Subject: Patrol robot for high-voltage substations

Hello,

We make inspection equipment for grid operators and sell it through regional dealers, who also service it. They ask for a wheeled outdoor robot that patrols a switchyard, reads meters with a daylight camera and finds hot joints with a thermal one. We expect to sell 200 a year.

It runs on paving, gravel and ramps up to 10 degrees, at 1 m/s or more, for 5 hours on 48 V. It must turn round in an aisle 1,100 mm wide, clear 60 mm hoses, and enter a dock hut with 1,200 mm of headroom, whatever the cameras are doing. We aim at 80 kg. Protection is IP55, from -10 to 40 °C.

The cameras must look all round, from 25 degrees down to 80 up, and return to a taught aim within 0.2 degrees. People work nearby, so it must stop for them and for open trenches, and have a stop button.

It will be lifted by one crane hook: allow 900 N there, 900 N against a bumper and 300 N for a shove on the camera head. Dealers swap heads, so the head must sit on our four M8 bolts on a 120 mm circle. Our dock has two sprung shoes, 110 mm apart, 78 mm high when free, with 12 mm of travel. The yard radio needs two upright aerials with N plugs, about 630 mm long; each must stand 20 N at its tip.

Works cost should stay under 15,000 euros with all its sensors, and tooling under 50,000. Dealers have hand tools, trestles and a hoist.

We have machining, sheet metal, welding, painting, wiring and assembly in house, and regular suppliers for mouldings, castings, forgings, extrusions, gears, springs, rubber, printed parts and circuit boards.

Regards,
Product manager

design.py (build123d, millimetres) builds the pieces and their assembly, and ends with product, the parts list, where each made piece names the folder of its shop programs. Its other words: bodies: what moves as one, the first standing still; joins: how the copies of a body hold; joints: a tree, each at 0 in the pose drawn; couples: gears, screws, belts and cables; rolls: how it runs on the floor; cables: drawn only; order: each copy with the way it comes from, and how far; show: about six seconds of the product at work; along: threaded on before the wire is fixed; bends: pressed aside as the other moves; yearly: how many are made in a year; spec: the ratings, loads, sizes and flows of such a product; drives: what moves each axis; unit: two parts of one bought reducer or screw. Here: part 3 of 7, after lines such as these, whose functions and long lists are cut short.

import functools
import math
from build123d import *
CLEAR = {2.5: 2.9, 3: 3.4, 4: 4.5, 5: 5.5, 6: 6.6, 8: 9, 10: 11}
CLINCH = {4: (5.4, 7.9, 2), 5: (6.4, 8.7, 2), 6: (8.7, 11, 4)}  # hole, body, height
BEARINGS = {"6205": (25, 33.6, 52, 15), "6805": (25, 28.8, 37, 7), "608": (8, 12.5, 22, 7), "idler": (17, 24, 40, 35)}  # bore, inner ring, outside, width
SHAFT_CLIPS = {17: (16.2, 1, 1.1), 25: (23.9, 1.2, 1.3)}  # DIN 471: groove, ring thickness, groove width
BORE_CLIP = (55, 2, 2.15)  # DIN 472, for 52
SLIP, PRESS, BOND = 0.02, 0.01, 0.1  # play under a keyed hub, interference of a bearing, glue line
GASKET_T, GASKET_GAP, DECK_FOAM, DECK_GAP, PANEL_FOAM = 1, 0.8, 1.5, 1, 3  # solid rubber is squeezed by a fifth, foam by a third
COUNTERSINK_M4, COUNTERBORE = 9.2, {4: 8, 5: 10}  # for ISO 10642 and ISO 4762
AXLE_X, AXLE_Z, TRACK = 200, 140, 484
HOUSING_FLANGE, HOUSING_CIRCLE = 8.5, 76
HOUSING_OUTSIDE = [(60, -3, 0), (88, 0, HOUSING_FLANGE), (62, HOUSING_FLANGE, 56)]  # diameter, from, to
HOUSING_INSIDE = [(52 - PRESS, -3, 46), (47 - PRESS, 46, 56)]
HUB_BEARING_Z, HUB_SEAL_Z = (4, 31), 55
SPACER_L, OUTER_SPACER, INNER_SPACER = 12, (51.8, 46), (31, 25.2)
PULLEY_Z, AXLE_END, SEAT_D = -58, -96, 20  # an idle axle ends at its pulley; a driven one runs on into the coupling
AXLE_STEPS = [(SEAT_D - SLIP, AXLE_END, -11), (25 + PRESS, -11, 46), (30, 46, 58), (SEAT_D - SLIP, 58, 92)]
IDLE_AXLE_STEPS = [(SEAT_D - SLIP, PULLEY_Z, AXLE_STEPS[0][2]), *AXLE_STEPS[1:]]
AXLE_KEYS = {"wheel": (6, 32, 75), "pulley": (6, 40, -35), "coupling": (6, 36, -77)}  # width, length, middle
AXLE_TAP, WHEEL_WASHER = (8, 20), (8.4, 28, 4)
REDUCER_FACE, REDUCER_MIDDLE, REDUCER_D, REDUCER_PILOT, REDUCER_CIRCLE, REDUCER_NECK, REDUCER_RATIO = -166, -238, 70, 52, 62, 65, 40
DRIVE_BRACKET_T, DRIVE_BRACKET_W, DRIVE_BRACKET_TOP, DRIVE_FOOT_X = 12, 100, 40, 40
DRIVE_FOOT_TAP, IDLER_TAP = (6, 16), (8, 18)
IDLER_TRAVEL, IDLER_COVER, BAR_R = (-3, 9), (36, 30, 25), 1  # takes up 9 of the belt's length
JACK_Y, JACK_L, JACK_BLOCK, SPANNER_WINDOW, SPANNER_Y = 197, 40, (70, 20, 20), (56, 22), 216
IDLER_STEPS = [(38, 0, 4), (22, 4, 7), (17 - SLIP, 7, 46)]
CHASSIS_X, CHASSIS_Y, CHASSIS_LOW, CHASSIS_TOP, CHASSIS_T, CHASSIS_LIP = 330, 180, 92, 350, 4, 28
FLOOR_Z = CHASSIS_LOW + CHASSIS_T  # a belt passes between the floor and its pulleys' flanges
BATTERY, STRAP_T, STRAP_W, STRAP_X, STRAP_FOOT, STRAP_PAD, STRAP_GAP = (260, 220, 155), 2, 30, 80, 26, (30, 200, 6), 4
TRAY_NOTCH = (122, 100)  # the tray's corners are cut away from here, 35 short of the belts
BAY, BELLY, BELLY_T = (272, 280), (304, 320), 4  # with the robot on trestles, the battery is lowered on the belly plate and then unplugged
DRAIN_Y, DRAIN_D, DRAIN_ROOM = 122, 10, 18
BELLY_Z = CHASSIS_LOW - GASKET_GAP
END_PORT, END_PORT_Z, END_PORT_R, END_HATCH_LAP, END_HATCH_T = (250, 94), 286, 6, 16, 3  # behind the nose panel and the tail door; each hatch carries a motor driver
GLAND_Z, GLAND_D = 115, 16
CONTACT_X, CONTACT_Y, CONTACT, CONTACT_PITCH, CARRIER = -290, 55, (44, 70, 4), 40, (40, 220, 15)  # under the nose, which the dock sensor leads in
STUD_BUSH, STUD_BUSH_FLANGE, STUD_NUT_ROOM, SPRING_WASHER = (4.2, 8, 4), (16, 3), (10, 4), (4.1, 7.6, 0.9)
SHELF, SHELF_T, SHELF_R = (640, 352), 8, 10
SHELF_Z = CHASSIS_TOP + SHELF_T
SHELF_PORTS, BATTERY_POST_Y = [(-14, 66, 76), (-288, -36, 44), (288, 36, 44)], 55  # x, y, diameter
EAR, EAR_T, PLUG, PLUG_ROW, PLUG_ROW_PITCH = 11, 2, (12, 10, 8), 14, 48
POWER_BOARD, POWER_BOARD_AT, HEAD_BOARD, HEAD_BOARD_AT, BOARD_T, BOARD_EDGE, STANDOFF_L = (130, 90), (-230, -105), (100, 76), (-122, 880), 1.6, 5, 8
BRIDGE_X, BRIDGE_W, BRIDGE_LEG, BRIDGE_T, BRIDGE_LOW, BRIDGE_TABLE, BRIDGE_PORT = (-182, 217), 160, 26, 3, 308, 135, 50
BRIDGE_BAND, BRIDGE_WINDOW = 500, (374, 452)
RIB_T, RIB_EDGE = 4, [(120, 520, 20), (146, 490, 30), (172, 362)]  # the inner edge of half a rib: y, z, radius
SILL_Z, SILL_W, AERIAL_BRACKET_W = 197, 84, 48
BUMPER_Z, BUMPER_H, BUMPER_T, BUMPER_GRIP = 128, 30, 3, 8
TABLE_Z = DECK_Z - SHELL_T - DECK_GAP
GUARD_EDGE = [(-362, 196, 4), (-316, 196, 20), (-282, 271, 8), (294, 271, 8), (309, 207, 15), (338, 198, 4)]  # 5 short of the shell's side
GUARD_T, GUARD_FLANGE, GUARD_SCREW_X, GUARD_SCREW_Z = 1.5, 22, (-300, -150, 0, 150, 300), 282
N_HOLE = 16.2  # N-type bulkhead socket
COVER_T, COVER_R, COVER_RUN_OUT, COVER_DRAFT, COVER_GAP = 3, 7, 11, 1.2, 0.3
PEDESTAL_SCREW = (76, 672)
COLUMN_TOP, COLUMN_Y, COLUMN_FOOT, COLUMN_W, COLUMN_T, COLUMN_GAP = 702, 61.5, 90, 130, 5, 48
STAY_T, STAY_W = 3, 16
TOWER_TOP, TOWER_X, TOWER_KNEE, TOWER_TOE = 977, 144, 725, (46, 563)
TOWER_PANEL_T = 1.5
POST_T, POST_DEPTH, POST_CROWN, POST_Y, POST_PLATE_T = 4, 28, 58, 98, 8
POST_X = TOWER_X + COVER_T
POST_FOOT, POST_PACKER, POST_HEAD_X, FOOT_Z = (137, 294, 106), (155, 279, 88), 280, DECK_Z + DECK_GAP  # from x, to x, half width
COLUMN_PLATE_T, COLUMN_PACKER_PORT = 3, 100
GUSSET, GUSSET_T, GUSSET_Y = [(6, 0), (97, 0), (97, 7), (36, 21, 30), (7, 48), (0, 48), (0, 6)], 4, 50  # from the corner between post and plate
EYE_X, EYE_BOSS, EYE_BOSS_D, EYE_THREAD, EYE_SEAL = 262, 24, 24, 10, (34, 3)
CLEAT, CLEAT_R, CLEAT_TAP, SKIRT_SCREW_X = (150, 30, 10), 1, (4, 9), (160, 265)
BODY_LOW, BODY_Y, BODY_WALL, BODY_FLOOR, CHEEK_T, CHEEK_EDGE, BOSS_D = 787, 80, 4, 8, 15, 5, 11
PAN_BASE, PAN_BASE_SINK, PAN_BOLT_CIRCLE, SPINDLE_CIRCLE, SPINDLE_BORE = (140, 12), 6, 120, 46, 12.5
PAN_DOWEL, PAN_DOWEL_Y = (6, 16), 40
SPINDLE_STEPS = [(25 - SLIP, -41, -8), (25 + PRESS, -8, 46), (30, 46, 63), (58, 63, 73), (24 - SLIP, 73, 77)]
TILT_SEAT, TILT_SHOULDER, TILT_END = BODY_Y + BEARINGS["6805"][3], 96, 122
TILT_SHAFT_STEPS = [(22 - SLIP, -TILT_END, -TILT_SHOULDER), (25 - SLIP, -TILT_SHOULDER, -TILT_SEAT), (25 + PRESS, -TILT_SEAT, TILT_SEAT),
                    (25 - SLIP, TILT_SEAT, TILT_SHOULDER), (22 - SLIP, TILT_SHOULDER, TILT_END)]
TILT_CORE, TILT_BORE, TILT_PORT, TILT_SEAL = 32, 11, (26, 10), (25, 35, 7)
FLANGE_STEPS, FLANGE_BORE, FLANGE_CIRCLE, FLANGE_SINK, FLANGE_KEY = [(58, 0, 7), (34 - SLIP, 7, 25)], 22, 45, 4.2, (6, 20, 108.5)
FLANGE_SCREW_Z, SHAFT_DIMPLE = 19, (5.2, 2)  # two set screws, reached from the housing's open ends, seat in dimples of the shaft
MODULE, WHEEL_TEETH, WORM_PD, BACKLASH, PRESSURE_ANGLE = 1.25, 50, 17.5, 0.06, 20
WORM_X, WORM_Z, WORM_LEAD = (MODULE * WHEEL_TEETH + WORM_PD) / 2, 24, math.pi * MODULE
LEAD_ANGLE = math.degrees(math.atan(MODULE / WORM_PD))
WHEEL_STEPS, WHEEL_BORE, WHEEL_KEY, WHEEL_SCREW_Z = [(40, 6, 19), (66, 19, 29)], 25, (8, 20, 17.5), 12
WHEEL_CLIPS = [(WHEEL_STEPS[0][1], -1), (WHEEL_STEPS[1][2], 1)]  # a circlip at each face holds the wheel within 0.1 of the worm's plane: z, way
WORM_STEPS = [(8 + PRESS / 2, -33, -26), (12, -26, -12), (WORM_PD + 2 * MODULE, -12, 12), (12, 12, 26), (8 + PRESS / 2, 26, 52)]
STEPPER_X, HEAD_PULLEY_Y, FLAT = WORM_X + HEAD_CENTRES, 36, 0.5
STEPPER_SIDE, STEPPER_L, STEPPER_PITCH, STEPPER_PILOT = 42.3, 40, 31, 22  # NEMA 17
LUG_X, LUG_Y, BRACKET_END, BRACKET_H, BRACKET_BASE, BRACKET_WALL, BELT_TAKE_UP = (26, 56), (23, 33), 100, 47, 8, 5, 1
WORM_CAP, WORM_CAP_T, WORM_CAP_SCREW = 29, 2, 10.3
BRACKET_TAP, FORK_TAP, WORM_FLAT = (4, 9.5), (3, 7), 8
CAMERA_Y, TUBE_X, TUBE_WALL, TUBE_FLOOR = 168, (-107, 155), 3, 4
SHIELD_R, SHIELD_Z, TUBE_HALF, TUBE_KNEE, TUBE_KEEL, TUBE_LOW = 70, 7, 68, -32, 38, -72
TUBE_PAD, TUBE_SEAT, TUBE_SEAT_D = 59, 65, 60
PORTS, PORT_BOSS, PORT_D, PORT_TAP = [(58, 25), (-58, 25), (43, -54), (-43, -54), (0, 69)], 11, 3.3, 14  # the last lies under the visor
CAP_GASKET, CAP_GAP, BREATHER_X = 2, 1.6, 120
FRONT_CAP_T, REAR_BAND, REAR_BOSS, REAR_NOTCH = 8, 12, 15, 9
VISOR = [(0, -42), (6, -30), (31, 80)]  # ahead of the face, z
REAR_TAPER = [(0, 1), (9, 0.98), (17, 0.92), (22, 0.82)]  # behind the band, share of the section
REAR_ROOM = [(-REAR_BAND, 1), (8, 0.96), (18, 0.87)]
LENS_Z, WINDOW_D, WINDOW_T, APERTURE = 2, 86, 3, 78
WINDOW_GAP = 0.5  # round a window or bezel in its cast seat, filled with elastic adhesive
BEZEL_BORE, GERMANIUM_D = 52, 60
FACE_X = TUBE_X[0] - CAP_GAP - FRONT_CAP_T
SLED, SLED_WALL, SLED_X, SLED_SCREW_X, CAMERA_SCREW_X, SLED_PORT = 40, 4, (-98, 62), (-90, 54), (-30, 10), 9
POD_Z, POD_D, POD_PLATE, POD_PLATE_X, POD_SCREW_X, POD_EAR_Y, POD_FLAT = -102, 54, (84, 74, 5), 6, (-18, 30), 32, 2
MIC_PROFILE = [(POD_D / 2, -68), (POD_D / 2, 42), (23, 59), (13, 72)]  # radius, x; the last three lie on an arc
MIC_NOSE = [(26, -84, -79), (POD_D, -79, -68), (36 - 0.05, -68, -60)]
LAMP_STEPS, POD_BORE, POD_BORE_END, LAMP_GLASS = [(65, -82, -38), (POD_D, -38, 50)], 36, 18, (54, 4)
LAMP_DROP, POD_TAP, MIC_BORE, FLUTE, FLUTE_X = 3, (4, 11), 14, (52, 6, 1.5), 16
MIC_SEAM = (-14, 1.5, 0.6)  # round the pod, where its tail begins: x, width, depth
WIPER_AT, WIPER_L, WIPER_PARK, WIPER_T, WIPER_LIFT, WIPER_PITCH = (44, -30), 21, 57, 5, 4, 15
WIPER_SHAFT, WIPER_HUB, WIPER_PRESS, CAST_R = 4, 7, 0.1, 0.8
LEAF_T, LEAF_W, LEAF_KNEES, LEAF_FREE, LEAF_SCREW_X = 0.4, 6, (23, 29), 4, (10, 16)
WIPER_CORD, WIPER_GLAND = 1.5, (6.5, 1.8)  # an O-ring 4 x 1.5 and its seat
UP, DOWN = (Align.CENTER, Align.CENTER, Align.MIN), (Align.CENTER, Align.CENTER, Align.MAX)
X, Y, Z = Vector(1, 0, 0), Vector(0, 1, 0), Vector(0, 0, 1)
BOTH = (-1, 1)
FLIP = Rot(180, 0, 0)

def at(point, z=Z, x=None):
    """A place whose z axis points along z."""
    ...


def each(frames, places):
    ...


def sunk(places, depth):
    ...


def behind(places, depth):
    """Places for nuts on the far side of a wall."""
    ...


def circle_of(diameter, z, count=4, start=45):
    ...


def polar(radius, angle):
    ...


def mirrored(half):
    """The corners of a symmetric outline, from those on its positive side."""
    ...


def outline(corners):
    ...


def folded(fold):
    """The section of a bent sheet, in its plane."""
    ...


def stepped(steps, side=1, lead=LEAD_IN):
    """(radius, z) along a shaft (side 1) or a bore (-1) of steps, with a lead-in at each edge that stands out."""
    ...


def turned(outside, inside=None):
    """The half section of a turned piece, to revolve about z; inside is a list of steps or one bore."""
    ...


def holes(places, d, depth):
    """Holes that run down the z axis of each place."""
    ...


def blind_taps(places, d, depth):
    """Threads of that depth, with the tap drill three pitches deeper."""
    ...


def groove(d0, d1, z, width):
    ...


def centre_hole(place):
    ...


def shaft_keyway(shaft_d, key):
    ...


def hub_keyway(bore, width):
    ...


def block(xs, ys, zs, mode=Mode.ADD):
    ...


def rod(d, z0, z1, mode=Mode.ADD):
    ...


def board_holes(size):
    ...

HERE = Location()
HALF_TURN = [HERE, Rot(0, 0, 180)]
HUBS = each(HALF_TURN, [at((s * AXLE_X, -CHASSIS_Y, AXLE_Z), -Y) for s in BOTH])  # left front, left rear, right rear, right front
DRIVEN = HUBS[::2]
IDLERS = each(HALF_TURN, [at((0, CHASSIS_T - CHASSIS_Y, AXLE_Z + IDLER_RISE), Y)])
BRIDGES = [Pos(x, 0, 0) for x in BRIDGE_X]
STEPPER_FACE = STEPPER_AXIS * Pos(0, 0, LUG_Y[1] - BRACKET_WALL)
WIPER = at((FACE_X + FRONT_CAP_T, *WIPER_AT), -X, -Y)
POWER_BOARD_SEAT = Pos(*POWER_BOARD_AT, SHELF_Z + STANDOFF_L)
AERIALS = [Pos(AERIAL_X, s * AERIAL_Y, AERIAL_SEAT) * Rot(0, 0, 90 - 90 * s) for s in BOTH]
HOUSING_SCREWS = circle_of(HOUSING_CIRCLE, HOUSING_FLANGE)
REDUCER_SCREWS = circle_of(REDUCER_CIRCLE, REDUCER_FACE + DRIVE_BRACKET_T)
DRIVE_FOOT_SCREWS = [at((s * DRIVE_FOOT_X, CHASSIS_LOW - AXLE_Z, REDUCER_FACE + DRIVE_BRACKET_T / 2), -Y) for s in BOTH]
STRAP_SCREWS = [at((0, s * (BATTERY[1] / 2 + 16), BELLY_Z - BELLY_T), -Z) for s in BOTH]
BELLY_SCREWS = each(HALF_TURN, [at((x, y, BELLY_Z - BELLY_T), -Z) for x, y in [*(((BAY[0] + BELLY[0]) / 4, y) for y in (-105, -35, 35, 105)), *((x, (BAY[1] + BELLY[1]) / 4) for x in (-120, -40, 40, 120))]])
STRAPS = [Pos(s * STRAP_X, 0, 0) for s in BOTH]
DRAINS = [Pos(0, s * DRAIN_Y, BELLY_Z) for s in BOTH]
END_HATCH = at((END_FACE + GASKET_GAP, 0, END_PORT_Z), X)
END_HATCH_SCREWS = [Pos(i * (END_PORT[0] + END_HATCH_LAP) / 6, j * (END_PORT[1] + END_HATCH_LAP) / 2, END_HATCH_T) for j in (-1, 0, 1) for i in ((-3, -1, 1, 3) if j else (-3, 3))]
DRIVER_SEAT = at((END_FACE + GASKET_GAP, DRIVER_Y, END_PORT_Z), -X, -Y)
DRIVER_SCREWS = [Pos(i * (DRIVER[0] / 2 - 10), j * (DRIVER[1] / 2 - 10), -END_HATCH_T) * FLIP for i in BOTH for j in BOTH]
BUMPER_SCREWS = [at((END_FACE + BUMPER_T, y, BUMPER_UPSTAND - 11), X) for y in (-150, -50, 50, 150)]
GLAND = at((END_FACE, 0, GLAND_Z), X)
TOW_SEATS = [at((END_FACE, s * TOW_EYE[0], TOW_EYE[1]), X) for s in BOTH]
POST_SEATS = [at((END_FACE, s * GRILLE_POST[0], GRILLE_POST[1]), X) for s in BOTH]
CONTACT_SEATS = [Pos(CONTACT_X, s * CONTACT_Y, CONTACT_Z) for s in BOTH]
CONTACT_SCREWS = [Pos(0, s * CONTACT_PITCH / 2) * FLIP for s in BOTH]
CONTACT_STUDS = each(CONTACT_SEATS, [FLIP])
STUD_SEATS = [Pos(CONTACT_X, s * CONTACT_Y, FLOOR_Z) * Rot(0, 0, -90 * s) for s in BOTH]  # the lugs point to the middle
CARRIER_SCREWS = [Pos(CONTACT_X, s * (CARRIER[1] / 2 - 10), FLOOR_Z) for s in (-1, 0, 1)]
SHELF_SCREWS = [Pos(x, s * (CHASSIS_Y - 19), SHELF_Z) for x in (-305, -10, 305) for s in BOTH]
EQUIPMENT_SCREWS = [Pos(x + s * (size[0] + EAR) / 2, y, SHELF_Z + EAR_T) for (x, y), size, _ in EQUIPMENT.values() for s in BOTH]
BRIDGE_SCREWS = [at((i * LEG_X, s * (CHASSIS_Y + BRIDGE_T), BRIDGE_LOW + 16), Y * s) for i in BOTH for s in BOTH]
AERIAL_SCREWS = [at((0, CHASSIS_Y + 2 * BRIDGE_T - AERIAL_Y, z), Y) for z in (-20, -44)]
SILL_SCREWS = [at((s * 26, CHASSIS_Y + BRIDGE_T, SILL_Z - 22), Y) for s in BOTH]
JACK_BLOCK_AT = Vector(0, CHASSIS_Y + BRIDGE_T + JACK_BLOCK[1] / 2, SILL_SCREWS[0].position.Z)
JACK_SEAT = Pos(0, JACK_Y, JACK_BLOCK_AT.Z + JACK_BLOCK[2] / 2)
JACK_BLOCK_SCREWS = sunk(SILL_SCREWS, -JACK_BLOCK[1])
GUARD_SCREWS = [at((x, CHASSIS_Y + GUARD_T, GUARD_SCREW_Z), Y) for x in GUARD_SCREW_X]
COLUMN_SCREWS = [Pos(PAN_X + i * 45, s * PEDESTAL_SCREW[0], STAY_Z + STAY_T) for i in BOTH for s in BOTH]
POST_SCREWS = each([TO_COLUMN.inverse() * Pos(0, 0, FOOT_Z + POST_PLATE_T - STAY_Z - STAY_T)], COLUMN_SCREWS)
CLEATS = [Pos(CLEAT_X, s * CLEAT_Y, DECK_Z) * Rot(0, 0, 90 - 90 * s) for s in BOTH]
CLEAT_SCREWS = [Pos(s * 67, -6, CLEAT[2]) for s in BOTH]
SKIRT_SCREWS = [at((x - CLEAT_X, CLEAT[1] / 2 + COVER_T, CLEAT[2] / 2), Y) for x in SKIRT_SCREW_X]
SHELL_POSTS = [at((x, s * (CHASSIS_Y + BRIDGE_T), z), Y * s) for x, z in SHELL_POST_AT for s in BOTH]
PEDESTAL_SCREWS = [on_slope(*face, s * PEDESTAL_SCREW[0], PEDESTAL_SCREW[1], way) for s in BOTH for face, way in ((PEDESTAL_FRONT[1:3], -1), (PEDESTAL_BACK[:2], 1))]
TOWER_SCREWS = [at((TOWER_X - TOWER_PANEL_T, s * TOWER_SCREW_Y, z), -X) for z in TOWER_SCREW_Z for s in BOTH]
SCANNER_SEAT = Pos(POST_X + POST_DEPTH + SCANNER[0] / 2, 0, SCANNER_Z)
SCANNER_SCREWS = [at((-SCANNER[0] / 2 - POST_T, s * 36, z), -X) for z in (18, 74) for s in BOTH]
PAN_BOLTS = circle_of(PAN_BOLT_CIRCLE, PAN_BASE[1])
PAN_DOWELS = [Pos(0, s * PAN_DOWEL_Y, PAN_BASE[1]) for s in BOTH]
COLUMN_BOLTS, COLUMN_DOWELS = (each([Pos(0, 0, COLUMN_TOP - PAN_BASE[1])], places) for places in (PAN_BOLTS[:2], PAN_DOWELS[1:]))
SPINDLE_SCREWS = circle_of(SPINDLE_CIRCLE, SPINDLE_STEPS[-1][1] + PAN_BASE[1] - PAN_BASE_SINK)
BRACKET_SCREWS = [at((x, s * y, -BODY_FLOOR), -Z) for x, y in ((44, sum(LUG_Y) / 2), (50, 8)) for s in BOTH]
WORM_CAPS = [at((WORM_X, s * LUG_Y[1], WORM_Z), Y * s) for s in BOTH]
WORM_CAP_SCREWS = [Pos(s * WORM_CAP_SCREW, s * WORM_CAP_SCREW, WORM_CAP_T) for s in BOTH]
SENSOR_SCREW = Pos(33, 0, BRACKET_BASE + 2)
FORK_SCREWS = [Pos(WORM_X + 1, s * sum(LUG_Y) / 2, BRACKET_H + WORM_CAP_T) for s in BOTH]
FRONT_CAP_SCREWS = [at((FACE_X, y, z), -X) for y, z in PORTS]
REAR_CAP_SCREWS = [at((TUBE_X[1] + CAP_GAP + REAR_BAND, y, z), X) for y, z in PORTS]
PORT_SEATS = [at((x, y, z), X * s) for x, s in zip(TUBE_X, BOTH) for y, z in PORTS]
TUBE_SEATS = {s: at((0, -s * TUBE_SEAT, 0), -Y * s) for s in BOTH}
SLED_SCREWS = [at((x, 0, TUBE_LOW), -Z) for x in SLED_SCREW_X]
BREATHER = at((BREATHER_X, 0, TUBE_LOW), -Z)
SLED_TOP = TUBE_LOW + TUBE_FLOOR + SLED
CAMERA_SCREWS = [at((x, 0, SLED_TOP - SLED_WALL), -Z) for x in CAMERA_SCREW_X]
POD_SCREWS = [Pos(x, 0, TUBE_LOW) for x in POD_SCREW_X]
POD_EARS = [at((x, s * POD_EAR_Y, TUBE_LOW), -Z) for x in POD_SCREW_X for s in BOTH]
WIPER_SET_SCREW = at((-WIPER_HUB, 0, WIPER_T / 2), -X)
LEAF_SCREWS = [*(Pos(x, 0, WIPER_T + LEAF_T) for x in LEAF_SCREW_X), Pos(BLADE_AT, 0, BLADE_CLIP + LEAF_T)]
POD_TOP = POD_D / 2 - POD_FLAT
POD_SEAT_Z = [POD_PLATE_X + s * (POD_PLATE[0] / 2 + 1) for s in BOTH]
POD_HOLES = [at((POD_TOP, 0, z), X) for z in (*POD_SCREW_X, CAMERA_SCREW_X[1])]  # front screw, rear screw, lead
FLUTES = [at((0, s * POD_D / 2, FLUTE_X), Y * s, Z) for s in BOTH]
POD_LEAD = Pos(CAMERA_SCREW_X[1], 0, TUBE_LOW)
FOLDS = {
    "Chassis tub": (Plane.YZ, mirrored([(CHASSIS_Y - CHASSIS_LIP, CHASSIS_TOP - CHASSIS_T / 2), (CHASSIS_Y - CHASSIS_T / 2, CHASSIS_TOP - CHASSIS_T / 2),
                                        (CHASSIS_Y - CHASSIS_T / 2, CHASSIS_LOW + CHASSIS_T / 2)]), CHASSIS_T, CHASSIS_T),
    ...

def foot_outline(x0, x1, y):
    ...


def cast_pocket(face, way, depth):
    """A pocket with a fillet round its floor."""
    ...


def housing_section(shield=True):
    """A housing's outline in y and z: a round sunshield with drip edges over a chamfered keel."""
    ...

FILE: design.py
def housing_room(bosses=True):
    half = TUBE_HALF - TUBE_WALL
    with BuildSketch() as room:
        add(outline(mirrored([(TUBE_KEEL - 1, TUBE_LOW + TUBE_FLOOR, 2), (half, TUBE_KNEE + 1, 2), (half, SHIELD_Z + SHIELD_R - TUBE_WALL, half - 0.5)])))
        if bosses:
            with Locations(*PORTS):
                Circle(PORT_BOSS / 2 + 0.5, mode=Mode.SUBTRACT)
    return room.face()


def tube_section(side):
    """The extrusion's section; the wall toward the head is thicker, for the tilt flange."""
    with BuildSketch() as room:
        add(housing_room())
        with Locations((-side * (TUBE_PAD + 20), 0)):
            Rectangle(40, 200, mode=Mode.SUBTRACT)
    with BuildSketch() as section:
        add(housing_section())
        add(room.faces().sort_by(SortBy.AREA)[-1], mode=Mode.SUBTRACT)
        with Locations(*PORTS):
            Circle(PORT_D / 2, mode=Mode.SUBTRACT)
    return section.face()


def camera_tube(side):
    seat = TUBE_SEATS[side]
    with BuildPart() as tube:
        extrude(Plane.YZ.offset(TUBE_X[0]) * tube_section(side), TUBE_X[1] - TUBE_X[0], dir=X)
        holes([seat * FLIP], TUBE_SEAT_D, 10)
        holes([seat], round(FLANGE_STEPS[1][0]), TUBE_SEAT - TUBE_PAD)
        holes(each([seat], circle_of(FLANGE_CIRCLE, 0)), 4, TUBE_SEAT - TUBE_PAD)
        holes(PORT_SEATS, 4, PORT_TAP)
        holes(SLED_SCREWS, CLEAR[4], TUBE_FLOOR)
        holes(POD_EARS, 3, TUBE_FLOOR)
        holes([BREATHER], 6, TUBE_FLOOR)
        holes([POD_LEAD * FLIP], SLED_PORT, TUBE_FLOOR)
    return tube.part


def make_thermal_tube():
    return camera_tube(-1)


def make_daylight_tube():
    return camera_tube(1)


def front_cap_casting(stock=0):
    """Stock lies on the sealing face."""
    face = Plane.YZ.offset(FACE_X)
    with BuildPart() as cap:
        extrude(face.offset(FRONT_CAP_T + stock) * housing_section(), FRONT_CAP_T + stock + VISOR[-1][0], dir=-X)
        cast_pocket(face.offset(-VISOR[-1][0]) * housing_room(False), X, VISOR[-1][0])
        extrude(Plane.XZ * outline([(FACE_X - x, z) for x, z in [(0, -80), *VISOR, (50, 80), (50, -80)]]), 80, both=True, mode=Mode.SUBTRACT)
        holes([at((FACE_X, 0, LENS_Z), -X)], WINDOW_D + 2 * WINDOW_GAP, WINDOW_T)
        holes([at((FACE_X, 0, LENS_Z), -X)], APERTURE, FRONT_CAP_T + stock)
    return cap.part


def make_thermal_front_cap():
    with BuildPart() as cap:
        add(front_cap_casting())
        holes(FRONT_CAP_SCREWS, CLEAR[4], FRONT_CAP_T)
    return cap.part


def make_thermal_bezel():
    with BuildPart() as bezel:
        with BuildSketch():
            Circle(WINDOW_D / 2)
            Circle(BEZEL_BORE / 2, mode=Mode.SUBTRACT)
        extrude(amount=WINDOW_T)
    return bezel.part


def wiper_screws():
    return [WIPER * Rot(0, 0, -30) * Pos(s * WIPER_PITCH / 2, 0, FRONT_CAP_T) for s in BOTH]


def make_daylight_front_cap():
    with BuildPart() as cap:
        add(make_thermal_front_cap())
        holes([WIPER * FLIP], WIPER_SHAFT + 0.2, FRONT_CAP_T)
        d, depth = WIPER_GLAND
        revolve(WIPER * (Plane.XZ * outline([(0, 0), (d / 2, 0), (d / 2, depth), (0, depth + 0.3 * d)])), Axis(WIPER), mode=Mode.SUBTRACT)
        holes(wiper_screws(), CLEAR[2.5], FRONT_CAP_T)
    return cap.part


def rear_cap_room(stock=0):
    band = Plane.YZ.offset(TUBE_X[1] + CAP_GAP + REAR_BAND)
    with BuildPart() as room:
        loft([band.offset(x) * housing_room(False).scale(share, about=(0, 0, 0)) for x, share in REAR_ROOM], ruled=True)
        if stock:
            extrude(room.faces().sort_by(Axis.X)[0], stock, dir=-X)
        holes(sunk(REAR_CAP_SCREWS, -30), REAR_BOSS, 50)
    return room.part


def rear_cap_casting(stock=0):
    face = Plane.YZ.offset(TUBE_X[1] + CAP_GAP)
    with BuildPart() as cap:
        extrude(face.offset(-stock) * housing_section(), REAR_BAND + stock, dir=X)
        loft([face.offset(REAR_BAND + x) * housing_section(False).scale(0.99 * share, about=(0, 0, 0)) for x, share in REAR_TAPER])
        add(rear_cap_room(stock), mode=Mode.SUBTRACT)
        with BuildSketch(face.offset(REAR_BAND)):  # notches for the screws' heads
            for port in map(Vector, PORTS):
                SlotCenterPoint(port * 1.2, port, REAR_NOTCH)
        extrude(amount=30, mode=Mode.SUBTRACT)
    return cap.part


def make_rear_cap():
    with BuildPart() as cap:
        add(rear_cap_casting())
        holes(REAR_CAP_SCREWS, CLEAR[4], REAR_BAND)
    return cap.part


def make_cap_gasket():
    with BuildPart() as gasket:
        with BuildSketch():
            add(housing_section())
            add(housing_room(), mode=Mode.SUBTRACT)
            with Locations(*PORTS):
                Circle(CLEAR[4] / 2, mode=Mode.SUBTRACT)
        extrude(amount=CAP_GASKET, dir=Z)
    return gasket.part


def make_camera_sled():
    with BuildPart() as sled:
        with BuildSketch(Plane.YZ.offset(SLED_X[0])):
            with Locations((0, SLED_TOP - SLED / 2)):
                Rectangle(SLED, SLED)
                Rectangle(SLED - 2 * SLED_WALL, SLED - 2 * SLED_WALL, mode=Mode.SUBTRACT)
        extrude(amount=SLED_X[1] - SLED_X[0])
        holes(SLED_SCREWS, 4, TUBE_FLOOR + SLED_WALL)
        holes(CAMERA_SCREWS, CLEAR[3], SLED_WALL)
        holes(behind(CAMERA_SCREWS, 0), SLED_PORT, SLED)
    return sled.part


def pod_plate(thickness):
    with BuildPart() as plate:
        with BuildSketch(Plane.XY.offset(TUBE_LOW)):
            with Locations((POD_PLATE_X, 0)):
                RectangleRounded(*POD_PLATE[:2], 8)
        extrude(amount=-thickness)
        with Locations(*POD_SCREWS):
            CounterSinkHole(CLEAR[4] / 2, COUNTERSINK_M4 / 2, thickness, 90)
        holes(behind(POD_EARS, 0), CLEAR[3], thickness)
        holes([POD_LEAD], SLED_PORT, thickness)
    return plate.part


def make_microphone_plate():
    return pod_plate(POD_PLATE[2])


def make_lamp_plate():
    return pod_plate(POD_PLATE[2] + LAMP_DROP)


def pod_seat():
    """The flat on a pod's top, with its two threads and the way for its lead."""
    block((POD_TOP, POD_D), (-POD_D, POD_D), POD_SEAT_Z, Mode.SUBTRACT)
    holes(POD_HOLES[:1], 4, POD_TOP)
    blind_taps(POD_HOLES[1:2], *POD_TAP)
    holes(POD_HOLES[2:], SLED_PORT, POD_TOP)


def make_microphone_housing():
    nose, tail = MIC_PROFILE[0][1], MIC_PROFILE[-1][1]
    with BuildPart() as housing:
        with BuildSketch(Plane.XZ):
            with BuildLine():
                ThreePointArc(*MIC_PROFILE[1:])
                Polyline(MIC_PROFILE[-1], (0, tail), (0, POD_BORE_END), (POD_BORE / 2, POD_BORE_END), (POD_BORE / 2, nose), *MIC_PROFILE[:2])
            make_face()
        revolve(axis=Axis.Z)
        groove(POD_D - 2 * MIC_SEAM[2], POD_D + 1, *MIC_SEAM[:2])
        pod_seat()
        for place in FLUTES:  # a flute along each side of the tail
            with BuildSketch(Plane(place)):
                SlotOverall(*FLUTE[:2])
            extrude(amount=-FLUTE[2], mode=Mode.SUBTRACT)
    return housing.part


def make_microphone_nose():
    with BuildPart() as nose:
        revolve(turned(MIC_NOSE, MIC_BORE), Axis.Z)
    return nose.part


def lamp_bore():
    front = LAMP_STEPS[0][1]
    return [(LAMP_GLASS[0] + 0.2, front, front + LAMP_GLASS[1] + 1), (48, front + LAMP_GLASS[1] + 1, front + 30), (POD_BORE, front + 30, POD_BORE_END)]


def make_lamp_housing():
    with BuildPart() as housing:
        revolve(Plane.XZ * outline([*stepped(LAMP_STEPS, lead=2), (0, LAMP_STEPS[-1][2]), (0, POD_BORE_END), (POD_BORE / 2, POD_BORE_END), *stepped(lamp_bore(), -1)[-3::-1]]), Axis.Z)
        pod_seat()
    return housing.part


def make_wiper_arm():
    with BuildPart() as arm:
        with BuildSketch():
            Circle(WIPER_HUB)
            with Locations((WIPER_L / 2, 0)):
                RectangleRounded(WIPER_L, LEAF_W + 1, 1)
            Circle(WIPER_SHAFT / 2, mode=Mode.SUBTRACT)
        extrude(amount=WIPER_T)
        holes([WIPER_SET_SCREW], 3, WIPER_HUB)
        holes(LEAF_SCREWS[:2], 2.5, LEAF_T + WIPER_T)
    return arm.part


def make_wiper_spring():
    with BuildPart() as leaf:
        extrude(folded(FOLDS["Wiper spring"]), LEAF_W / 2, both=True)
        holes(LEAF_SCREWS, CLEAR[2.5], LEAF_T)
    return leaf.part

# ================================================================ chassis and frames
def make_chassis_tub():
    nuts_6 = sunk(each(HUBS, HOUSING_SCREWS), HOUSING_FLANGE) + sunk(each(BRIDGES, BRIDGE_SCREWS), BRIDGE_T)
    nuts_5 = sunk(SHELF_SCREWS, SHELF_T) + each(HALF_TURN, sunk(SILL_SCREWS, BRIDGE_T) + sunk(GUARD_SCREWS, GUARD_T)) + sunk(BELLY_SCREWS, BELLY_T + GASKET_GAP)
    with BuildPart() as tub:
        extrude(folded(FOLDS["Chassis tub"]), CHASSIS_X, both=True)
        holes(HUBS, HOUSING_OUTSIDE[0][0] + 0.3, CHASSIS_T)
        holes(nuts_6, CLINCH[6][0], CHASSIS_T)
        holes(nuts_5, CLINCH[5][0], CHASSIS_T)
        with BuildSketch(Plane.XY.offset(CHASSIS_LOW)):
            RectangleRounded(*BAY, 6)
        extrude(amount=CHASSIS_T, mode=Mode.SUBTRACT)
        holes(each(DRIVEN, DRIVE_FOOT_SCREWS), CLEAR[6], CHASSIS_T)
        holes(CARRIER_SCREWS, CLEAR[4], CHASSIS_T)
        holes(STUD_SEATS, STUD_BUSH[1] + 0.3, CHASSIS_T)
        for idler in IDLERS:  # the idler slides up its slot to tighten the belt
            with BuildSketch(Plane(idler)):
                SlotCenterPoint((0, -sum(IDLER_TRAVEL) / 2), (0, -IDLER_TRAVEL[0]), CLEAR[8])
            extrude(amount=-CHASSIS_T, mode=Mode.SUBTRACT)
    return tub.part


def make_chassis_end():
    with BuildPart() as end:
        with BuildSketch(Plane.YZ.offset(CHASSIS_X)):
            add(outline(mirrored([(CHASSIS_Y, z, 2 * CHASSIS_T) for z in (CHASSIS_LOW, CHASSIS_TOP)])))
        extrude(amount=CHASSIS_T, dir=X)
        holes(sunk(BUMPER_SCREWS, BUMPER_T), CLINCH[6][0], CHASSIS_T)
        extrude(END_HATCH * end_port(), -GASKET_GAP - CHASSIS_T, mode=Mode.SUBTRACT)
        holes(each([END_HATCH], END_HATCH_SCREWS), CLINCH[4][0], END_HATCH_T + GASKET_GAP + CHASSIS_T)
        holes(POST_SEATS + TOW_SEATS, CLEAR[8], CHASSIS_T)
        holes([GLAND], GLAND_D + 0.3, CHASSIS_T)
    return end.part


def end_port(lap=0):
    with BuildSketch() as port:
        RectangleRounded(END_PORT[0] + 2 * lap, END_PORT[1] + 2 * lap, END_PORT_R)
    return port.face()


def make_end_hatch():
    with BuildPart() as hatch:
        extrude(end_port(END_HATCH_LAP), END_HATCH_T)
        holes(END_HATCH_SCREWS + each([END_HATCH.inverse() * DRIVER_SEAT], DRIVER_SCREWS), CLEAR[4], END_HATCH_T)
    return hatch.part


def make_end_gasket():
    with BuildPart() as gasket:
        extrude(end_port(END_HATCH_LAP), GASKET_T)
        extrude(end_port(), GASKET_T, mode=Mode.SUBTRACT)
        holes(END_HATCH_SCREWS, CLEAR[4], END_HATCH_T)
    return gasket.part


def make_right_wheel_guard():
    """Roofs both tyres of a side, and carries the foam that seals against the shell."""
    with BuildPart() as guard:
        extrude(folded(FOLDS["Right wheel guard"]), 400, both=True)
        extrude(outline([(GUARD_EDGE[0][0], 0), *GUARD_EDGE, (GUARD_EDGE[-1][0], 0)]), CHASSIS_TOP, mode=Mode.INTERSECT)
        holes(GUARD_SCREWS, CLEAR[5], GUARD_T)
    return guard.part


def make_left_wheel_guard():
    with BuildPart() as guard:
        add(make_right_wheel_guard().mirror(Plane.XZ))
    return guard.part


def make_belly_plate():
    with BuildPart() as plate:
        with BuildSketch(Plane.XY.offset(BELLY_Z)):
            RectangleRounded(*BELLY, 12)
        extrude(amount=-BELLY_T)
        holes(BELLY_SCREWS, CLEAR[5], BELLY_T)
        holes(each(STRAPS, STRAP_SCREWS), CLEAR[6], BELLY_T)
        holes(DRAINS, DRAIN_D, BELLY_T)
    return plate.part


def make_belly_gasket():
    with BuildPart() as gasket:
        with BuildSketch(Plane.XY.offset(BELLY_Z - (GASKET_T - GASKET_GAP) / 2)):
            RectangleRounded(*BELLY, 12)
            RectangleRounded(*BAY, 6, mode=Mode.SUBTRACT)
        extrude(amount=GASKET_T)
        holes(BELLY_SCREWS, CLEAR[5], BELLY_T + GASKET_T)
    return gasket.part


def make_battery_tray():
    with BuildPart() as tray:
        extrude(folded(FOLDS["Battery tray"]), BATTERY[1] / 2 + STRAP_FOOT, both=True)
        with BuildSketch(Plane.XY.offset(BELLY_Z)):
            with GridLocations(3 * TRAY_NOTCH[0], 3 * TRAY_NOTCH[1], 2, 2):
                RectangleRounded(*TRAY_NOTCH, STRAP_T)
        extrude(amount=BATTERY[2], mode=Mode.SUBTRACT)
        holes(each(STRAPS, STRAP_SCREWS), CLEAR[6], BELLY_T + STRAP_T)
        holes(behind(DRAINS, 0), DRAIN_ROOM, STRAP_T)
    return tray.part


def make_battery_strap():
    with BuildPart() as strap:
        extrude(folded(FOLDS["Battery strap"]), STRAP_W / 2, both=True)
        holes(STRAP_SCREWS, CLINCH[6][0], BELLY_T + 2 * STRAP_T)
    return strap.part


def make_contact_carrier():
    with BuildPart() as carrier:
        with BuildSketch(Plane.XY.offset(BELLY_Z)):
            with Locations((CONTACT_X, 0)):
                RectangleRounded(*CARRIER[:2], 8)
        extrude(amount=-CARRIER[2])
        holes(sunk(each(CONTACT_SEATS, CONTACT_SCREWS), CONTACT[2]) + sunk(CARRIER_SCREWS, CHASSIS_T + GASKET_GAP), 4, CARRIER[2])
        holes(sunk(CONTACT_STUDS, CONTACT[2]), CLEAR[4], CARRIER[2])
        holes(sunk(CONTACT_STUDS, CONTACT[2]), *STUD_NUT_ROOM)
    return carrier.part


def make_carrier_gasket():
    """Seals the carrier to the floor, and closes round each stud."""
    with BuildPart() as gasket:
        with BuildSketch(Plane.XY.offset(BELLY_Z - (GASKET_T - GASKET_GAP) / 2)):
            with Locations((CONTACT_X, 0)):
                RectangleRounded(*CARRIER[:2], 8)
        extrude(amount=GASKET_T)
        holes(CARRIER_SCREWS, CLEAR[4], CHASSIS_T + GASKET_T)
        holes(STUD_SEATS, 4, CHASSIS_T + GASKET_T)
    return gasket.part


def make_charging_contact():
    with BuildPart() as contact:
        extrude(folded(FOLDS["Charging contact"]), CONTACT[1] / 2, both=True)
        with Locations(*CONTACT_SCREWS, FLIP):
            CounterSinkHole(CLEAR[4] / 2, COUNTERSINK_M4 / 2, CONTACT[2], 90)
    return contact.part


def make_equipment_plate():
    with BuildPart() as plate:
        with BuildSketch(Plane.XY.offset(CHASSIS_TOP)):
            RectangleRounded(*SHELF, SHELF_R)
        extrude(amount=SHELF_T)
        for x, y, d in SHELF_PORTS:
            holes([Pos(x, y, SHELF_Z)], d, SHELF_T)
        holes(SHELF_SCREWS, CLEAR[5], SHELF_T)
        holes(EQUIPMENT_SCREWS, 4, EAR_T + SHELF_T)
        holes(each([POWER_BOARD_SEAT], board_holes(POWER_BOARD)), 3, BOARD_T + STANDOFF_L + SHELF_T)
    return plate.part


def arch(k, table_screws, leg_nuts=()):
    """A bridge over the equipment, with the holes for what it carries and no others."""
    own = [BRIDGES[k].inverse()]
    nuts = each(own, [*(Pos(p.position.X, p.position.Y, TABLE_Z) for p in table_screws), *leg_nuts])
    window = BRIDGE_W / 2 - BRIDGE_LEG
    with BuildPart() as bridge:
        extrude(folded(FOLDS["Bridge"]), BRIDGE_W / 2, both=True)
        for s in BOTH:
            extrude(Pos(0, 0, BRIDGE_BAND) * outline(mirrored([(window, s * BRIDGE_TABLE, 6), (window, s * 200)])), TABLE_Z - BRIDGE_BAND, mode=Mode.SUBTRACT)
        extrude(Plane.XZ * outline(mirrored([(window, z, 25) for z in BRIDGE_WINDOW])), 200, both=True, mode=Mode.SUBTRACT)
        holes([Pos(0, 0, TABLE_Z)], BRIDGE_PORT, BRIDGE_T)
        holes(nuts, CLINCH[5][0], BRIDGE_T)
        holes(each(own, SHELL_POSTS[2 * k:2 * k + 2]), CLEAR[6], BRIDGE_T)
        holes(BRIDGE_SCREWS, CLEAR[6] + 0.4, BRIDGE_T)
    return bridge.part


def make_bridge():
    return arch(0, COLUMN_SCREWS)


def make_tower_bridge():
    return arch(1, POST_SCREWS + each(CLEATS, CLEAT_SCREWS), sunk(each(AERIALS, AERIAL_SCREWS), BRIDGE_T))


def make_bridge_rib():
    """Welded into each end of a bridge: it takes the sway of head and tower, and the pull of the lifting eye."""
    with BuildPart() as rib:
        extrude(Plane.YZ.offset(BRIDGE_W / 2) * outline(mirrored([*RIB_EDGE, (CHASSIS_Y, RIB_EDGE[-1][1]), (CHASSIS_Y, TABLE_Z - BRIDGE_T, 4)])), RIB_T, dir=-X)
    return rib.part


def make_sill_bracket():
    with BuildPart() as bracket:
        extrude(folded(FOLDS["Sill bracket"]), SILL_W / 2, both=True)
        holes(SILL_SCREWS, CLEAR[5], BRIDGE_T)
        holes([Pos(0, JACK_Y, SILL_Z)], CLEAR[6], BRIDGE_T)
        with BuildSketch(Plane.XY.offset(SILL_Z)):
            with Locations((0, SPANNER_Y)):
                RectangleRounded(*SPANNER_WINDOW, 4)
        extrude(amount=-BRIDGE_T, mode=Mode.SUBTRACT)
    return bracket.part


def make_aerial_bracket():
    with BuildPart() as bracket:
        extrude(folded(FOLDS["Aerial bracket"]), AERIAL_BRACKET_W / 2, both=True)
        holes(AERIAL_SCREWS, CLEAR[5], BRIDGE_T)
        holes([HERE], N_HOLE, BRIDGE_T)
    return bracket.part


def make_column_side():
    """Two of these, tied by the pan base, are the column that carries the head."""
    with BuildPart() as side:
        extrude(folded(FOLDS["Column side"]), COLUMN_W / 2, both=True)
        holes(COLUMN_BOLTS, CLEAR[8], COLUMN_T)
        holes(COLUMN_DOWELS, PAN_DOWEL[0], COLUMN_T)
        holes(each([BRIDGES[0].inverse()], COLUMN_SCREWS), CLEAR[5], STAY_T + COLUMN_T)
    return side.part


def make_pedestal_stay():
    to_middle = [Pos(0, -PEDESTAL_SCREW[0], 0)]
    with BuildPart() as stay:
        extrude(folded(FOLDS["Pedestal stay"]), STAY_W / 2, both=True)
        holes(each(to_middle, COLUMN_SCREWS[1::2]), CLEAR[5], STAY_T)
        holes(each(to_middle, PEDESTAL_SCREWS[2:]), CLINCH[5][0], COVER_T + STAY_T + 1)
    return stay.part


def make_tower_post():
    low, high = FOOT_Z + POST_PLATE_T, TOWER_TOP - COVER_T - POST_PLATE_T
    with BuildPart() as post:
        extrude(Pos(0, 0, low) * folded(FOLDS["Tower post"]), high - low)
        holes(TOWER_SCREWS, 4, TOWER_PANEL_T + COVER_T + POST_T)
        holes(each([SCANNER_SEAT], SCANNER_SCREWS), CLEAR[5], POST_T)
    return post.part


def foot_plate(size, low, thickness, port=BRIDGE_PORT):
    with BuildPart() as plate:
        extrude(Pos(0, 0, low) * foot_outline(*size), thickness)
        holes(POST_SCREWS, CLEAR[5] + 0.5, 2 * POST_PLATE_T)
        holes([Pos(BRIDGE_X[1], 0, low + thickness)], port, thickness)
    return plate.part


def make_tower_foot():
    return foot_plate(POST_FOOT, FOOT_Z, POST_PLATE_T)


def make_tower_packer():
    return foot_plate(POST_PACKER, TABLE_Z, FOOT_Z - TABLE_Z)


def make_column_foot():
    return foot_plate(POST_FOOT, FOOT_Z, COLUMN_PLATE_T)


def make_column_packer():
    return foot_plate(POST_PACKER, TABLE_Z, FOOT_Z - TABLE_Z, COLUMN_PACKER_PORT)


def make_tower_head():
    x0, y = POST_X + 5, POST_CROWN + 10
    with BuildPart() as head:
        extrude(Pos(0, 0, TOWER_TOP - COVER_T) * outline([(x0, -y, 5), (POST_HEAD_X, -y + 8, 10), (POST_HEAD_X, y - 8, 10), (x0, y, 5)]), -POST_PLATE_T)
        holes([Pos(EYE_X, 0, TOWER_TOP)], CLEAR[EYE_THREAD], COVER_T + POST_PLATE_T)
    return head.part


def make_tower_gusset():
    """Two brace the tower's head and two its foot: three times the robot's weight on the eye gives 70 MPa in them."""
    with BuildPart() as gusset:
        extrude(outline(GUSSET), GUSSET_T)
    return gusset.part


def make_tower_cleat():
    with BuildPart() as cleat:
        Box(*CLEAT, align=UP)
        fillet(cleat.edges().filter_by(Axis.X), CLEAT_R)
        holes(CLEAT_SCREWS, CLEAR[5], CLEAT[2])
        blind_taps(sunk(SKIRT_SCREWS, COVER_T), *CLEAT_TAP)
    return cleat.part


# ================================================================ bearing cartridges and wheel drives
HUB_CLIP = (BEARINGS["6205"][0], HUB_BEARING_Z[0], -1)
IDLER_CLIP = (BEARINGS["idler"][0], IDLER_STEPS[-1][1] + BEARINGS["idler"][3], 1)


def clip_groove(d, z, way):
    """The groove of a shaft circlip whose loaded face lies at z; the groove runs on toward way."""
    root, _, width = SHAFT_CLIPS[d]
    groove(root, d + 1, min(z, z + way * width), width)


def make_bearing_housing():
    with BuildPart() as housing:
        revolve(turned(HOUSING_OUTSIDE, HOUSING_INSIDE), Axis.Z)
        groove(50, BORE_CLIP[0], HUB_BEARING_Z[0] - BORE_CLIP[2], BORE_CLIP[2])
        holes(HOUSING_SCREWS, CLEAR[6], HOUSING_FLANGE)
    return housing.part


def spacer(outside, bore):
    with BuildPart() as ring:
        revolve(turned([(outside, 0, SPACER_L)], bore), Axis.Z)
    return ring.part


def make_outer_spacer():
    return spacer(*OUTER_SPACER)


def make_inner_spacer():
    return spacer(*INNER_SPACER)


def axle_keys(steps):
    return [key for key in AXLE_KEYS.values() if key[2] > steps[0][1]]


def stub_axle(steps):
    with BuildPart() as axle:
        revolve(turned(steps), Axis.Z)
        clip_groove(*HUB_CLIP)
        for key in axle_keys(steps):
            shaft_keyway(SEAT_D, key)
        blind_taps([Pos(0, 0, steps[-1][2])], *AXLE_TAP)
        centre_hole(Pos(0, 0, steps[0][1]) * FLIP)
    return axle.part


def make_axle():
    return stub_axle(AXLE_STEPS)


def make_idle_axle():
    return stub_axle(IDLE_AXLE_STEPS)


def drive_bracket_outline():
    return outline(mirrored([(DRIVE_BRACKET_W / 2, FLOOR_Z - AXLE_Z), (DRIVE_BRACKET_W / 2, DRIVE_BRACKET_TOP, 24)]))


def make_drive_bracket():
    with BuildPart() as bracket:
        extrude(Pos(0, 0, REDUCER_FACE) * drive_bracket_outline(), DRIVE_BRACKET_T)
        holes([Pos(0, 0, REDUCER_FACE + DRIVE_BRACKET_T)], REDUCER_PILOT + 0.05, DRIVE_BRACKET_T)
        holes(REDUCER_SCREWS, CLEAR[5], DRIVE_BRACKET_T)
        blind_taps(sunk(DRIVE_FOOT_SCREWS, CHASSIS_T), *DRIVE_FOOT_TAP)
    return bracket.part


def make_idler_stud():
    with BuildPart() as stud:
        revolve(turned(IDLER_STEPS), Axis.Z)
        clip_groove(*IDLER_CLIP)
        blind_taps([FLIP], *IDLER_TAP)
    return stud.part


def make_jack_block():
    """Takes the jack screw's thrust straight into the sill's screws and the tub."""
    with BuildPart() as bar:
        with Locations(JACK_BLOCK_AT):
            Box(*JACK_BLOCK)
        fillet(bar.edges().filter_by(Axis.X), BAR_R)
        holes(JACK_BLOCK_SCREWS, CLEAR[5], JACK_BLOCK[1])
        holes([JACK_SEAT], 5, JACK_BLOCK[2])
    return bar.part


def make_idler_cover():
    """Shuts the idler's slot at any setting, and stands on the jack screw; x is upright."""
    with BuildPart() as cover:
        Box(*IDLER_COVER, align=UP)
        fillet(cover.edges().filter_by(Axis.X), BAR_R)
        rod(CLEAR[8], 0, IDLER_COVER[2], Mode.SUBTRACT)
    return cover.part


# ================================================================ pan and tilt drives
SPINDLE_KEY = (*WHEEL_KEY[:2], -BODY_FLOOR - WHEEL_KEY[2])
TILT_KEYS = [(25, (*WHEEL_KEY[:2], WHEEL_KEY[2] - BODY_Y)), *[(22, (*FLANGE_KEY[:2], s * FLANGE_KEY[2])) for s in BOTH]]
SPINDLE_CLIPS = [HUB_CLIP, *[(WHEEL_BORE, -BODY_FLOOR - z, -s) for z, s in WHEEL_CLIPS]]
TILT_CLIPS = [*[(25, s * BODY_Y, -s) for s in BOTH], *[(WHEEL_BORE, z - BODY_Y, s) for z, s in WHEEL_CLIPS]]
TILT_DIMPLES = {s: [at((0, s * FLANGE_BORE / 2, end * (TILT_SHOULDER + FLANGE_SCREW_Z)), Y * s) for end in BOTH] for s in BOTH}
FLANGE_SET_SCREWS = [at((0, s * round(FLANGE_STEPS[1][0]) / 2, FLANGE_SCREW_Z), Y * s) for s in BOTH]


def make_pan_base():
    with BuildPart() as base:
        revolve(turned([(PAN_BASE[0], 0, PAN_BASE[1])], SPINDLE_STEPS[-1][0] + SLIP), Axis.Z)
        holes(PAN_BOLTS, 8, PAN_BASE[1])
        holes(PAN_DOWELS, PAN_DOWEL[0] - PRESS, PAN_BASE[1])
        with Locations(*each(circle_of(SPINDLE_CIRCLE, 0), [FLIP])):
            CounterBoreHole(CLEAR[5] / 2, COUNTERBORE[5] / 2, PAN_BASE_SINK, PAN_BASE[1])
    return base.part


def make_pan_spindle():
    with BuildPart() as spindle:
        revolve(turned(SPINDLE_STEPS, SPINDLE_BORE), Axis.Z)
        for clip in SPINDLE_CLIPS:
            clip_groove(*clip)
        shaft_keyway(WHEEL_BORE, SPINDLE_KEY)
        holes(SPINDLE_SCREWS, 5, SPINDLE_SCREWS[0].position.Z - SPINDLE_STEPS[3][1])  # tapped through the flange
    return spindle.part


def make_tilt_shaft():
    with BuildPart() as shaft:
        revolve(turned(TILT_SHAFT_STEPS, TILT_BORE), Axis.Z)
        for clip in TILT_CLIPS:
            clip_groove(*clip)
        for seat in TILT_KEYS:
            shaft_keyway(*seat)
        holes(TILT_DIMPLES[-1] + TILT_DIMPLES[1], *SHAFT_DIMPLE)
        with BuildSketch(Plane(at((0, 0, 0), X, Z))):  # the camera leads enter here
            SlotOverall(*TILT_PORT)
        extrude(amount=13, mode=Mode.SUBTRACT)
    return shaft.part


def make_tilt_flange():
    with BuildPart() as flange:
        revolve(turned(FLANGE_STEPS, FLANGE_BORE), Axis.Z)
        hub_keyway(FLANGE_BORE, FLANGE_KEY[0])
        with Locations(*each(circle_of(FLANGE_CIRCLE, 0), [FLIP])):
            CounterBoreHole(CLEAR[4] / 2, COUNTERBORE[4] / 2, FLANGE_SINK, FLANGE_STEPS[0][2])
        holes(FLANGE_SET_SCREWS, 5, FLANGE_STEPS[1][0] / 2)
    return flange.part


def worm_groove():
    """Half the groove's width at a radius."""
    return lambda r: WORM_LEAD / 4 + (r - WORM_PD / 2) * math.tan(math.radians(PRESSURE_ANGLE))


def make_worm():
    root, tip, half = WORM_PD / 2 - 1.25 * MODULE, WORM_PD / 2 + MODULE + 0.3, worm_groove()
    section = Plane.XZ * outline([(root, -half(root)), (tip, -half(tip)), (tip, half(tip)), (root, half(root))])
    turn = Solid.sweep(section, Wire([Edge.make_helix(WORM_LEAD, WORM_LEAD, WORM_PD / 2)]), is_frenet=True)
    with BuildPart() as worm:
        revolve(turned(WORM_STEPS), Axis.Z)
        for k in range(-4, 4):
            add(Pos(0, 0, k * WORM_LEAD) * turn, mode=Mode.SUBTRACT)
        block((4 - FLAT, 5), (-5, 5), (HEAD_PULLEY_Y, HEAD_PULLEY_Y + WORM_FLAT), Mode.SUBTRACT)
        centre_hole(Pos(0, 0, WORM_STEPS[-1][2]))
    return worm.part


def gear_outline():
    """The worm wheel's involute teeth."""
    pitch = MODULE * WHEEL_TEETH / 2
    base = pitch * math.cos(math.radians(PRESSURE_ANGLE))
    involute = lambda r: math.tan(a := math.acos(min(base / r, 1))) - a
    half = lambda r: math.degrees((WORM_LEAD / 2 - BACKLASH) / (2 * pitch) + involute(pitch) - involute(r))
    radii, step, edges = (pitch - 1.25 * MODULE, pitch, WHEEL_STEPS[1][0] / 2), 360 / WHEEL_TEETH, []
    for k in range(WHEEL_TEETH):
        rise, fall = [polar(r, k * step - half(r)) for r in radii], [polar(r, k * step + half(r)) for r in radii[::-1]]
        edges += [Edge.make_three_point_arc(*rise), Edge.make_line(rise[-1], fall[0]), Edge.make_three_point_arc(*fall),
                  Edge.make_line(fall[-1], polar(radii[0], (k + 1) * step - half(radii[0])))]
    return Face(Wire(edges))


def make_worm_wheel():
    (hub, z0, z1), (_, _, z2) = WHEEL_STEPS
    twist = math.degrees((z2 - z1) * math.tan(math.radians(LEAD_ANGLE)) / (MODULE * WHEEL_TEETH))
    with BuildPart() as wheel:
        loft([Pos(0, 0, z) * Rot(0, 0, s * twist) * gear_outline() for z, s in zip((z1, z2), BOTH)], ruled=True)
        revolve(Plane.XZ * outline([(0, z0), *stepped(WHEEL_STEPS)[:3], (0, z1)]), Axis.Z)
        revolve(Plane.XZ * outline([(0, z0), *stepped([(WHEEL_BORE + SLIP, z0, z2)], -1), (0, z2)]), Axis.Z, mode=Mode.SUBTRACT)
        hub_keyway(WHEEL_BORE, WHEEL_KEY[0])
        holes([at((hub / 2, 0, WHEEL_SCREW_Z), X)], 4, hub / 2)
        with Locations((0, 0, WORM_Z)):
            Torus(WORM_X, WORM_PD / 2 - MODULE, mode=Mode.SUBTRACT)
    return wheel.part


def bracket_casting(stock=0):
    """Two lugs on a foot, and the stepper's wall; stock lies under the foot and outside the lugs."""
    y, wall = LUG_Y[1] + stock, LUG_Y[1] - BRACKET_WALL
    with BuildPart() as casting:
        extrude(Pos(0, 0, -stock) * outline([(LUG_X[0], -y), (LUG_X[1], -y), (LUG_X[1], wall, 1.5), (BRACKET_END, wall), (BRACKET_END, y), (LUG_X[0], y)]), BRACKET_H + stock)
        extrude(Plane.YZ * outline(mirrored([(LUG_Y[0], BRACKET_BASE, 2), (LUG_Y[0], BRACKET_H)])), LUG_X[1], dir=X, mode=Mode.SUBTRACT)
    return casting.part


def make_worm_bracket():
    with BuildPart() as bracket:
        add(bracket_casting())
        holes(WORM_CAPS[1:], BEARINGS["608"][2] - PRESS, 2 * LUG_Y[1])
        holes(each(WORM_CAPS, WORM_CAP_SCREWS), 3, WORM_CAP_T + LUG_Y[1] - LUG_Y[0])
        with BuildSketch(Plane(STEPPER_FACE)):  # the stepper slides in slots to tighten its belt
            SlotCenterToCenter(BELT_TAKE_UP, STEPPER_PILOT + 0.4)
            with GridLocations(STEPPER_PITCH, STEPPER_PITCH, 2, 2):
                SlotCenterToCenter(BELT_TAKE_UP, CLEAR[3])
        extrude(amount=BRACKET_WALL, mode=Mode.SUBTRACT)
        blind_taps(sunk(BRACKET_SCREWS, BODY_FLOOR), *BRACKET_TAP)
        holes([SENSOR_SCREW], 3, BRACKET_BASE + 2)
        blind_taps(sunk(FORK_SCREWS, WORM_CAP_T), *FORK_TAP)
    return bracket.part


def make_worm_cap():
    with BuildPart() as cap:
        with BuildSketch():
            RectangleRounded(WORM_CAP, WORM_CAP, 4)
            Circle(8.5, mode=Mode.SUBTRACT)
        extrude(amount=WORM_CAP_T)
        holes(WORM_CAP_SCREWS, CLEAR[3], WORM_CAP_T)
    return cap.part


def make_slip_ring_fork():
    with BuildPart() as fork:
        with BuildSketch(Plane.XY.offset(BRACKET_H)):
            add(outline([(-10, -10, 5), (30, -10, 4), (34, -LUG_Y[1], 3), (48, -LUG_Y[1], 3), (48, LUG_Y[1], 3), (34, LUG_Y[1], 3), (30, 10, 4), (-10, 10, 5)]))
            Rectangle(11, 8.2, mode=Mode.SUBTRACT)  # takes the rotor by its flats
        extrude(amount=WORM_CAP_T)
        holes(FORK_SCREWS, CLEAR[3], WORM_CAP_T)
    return fork.part


def board(size):
    with BuildPart() as plate:
        with BuildSketch():
            Rectangle(*size)
        extrude(amount=BOARD_T)
        holes(board_holes(size), 3.2, BOARD_T)
    return plate.part


def make_power_board():
    return board(POWER_BOARD)


def make_head_board():
    return board(HEAD_BOARD)
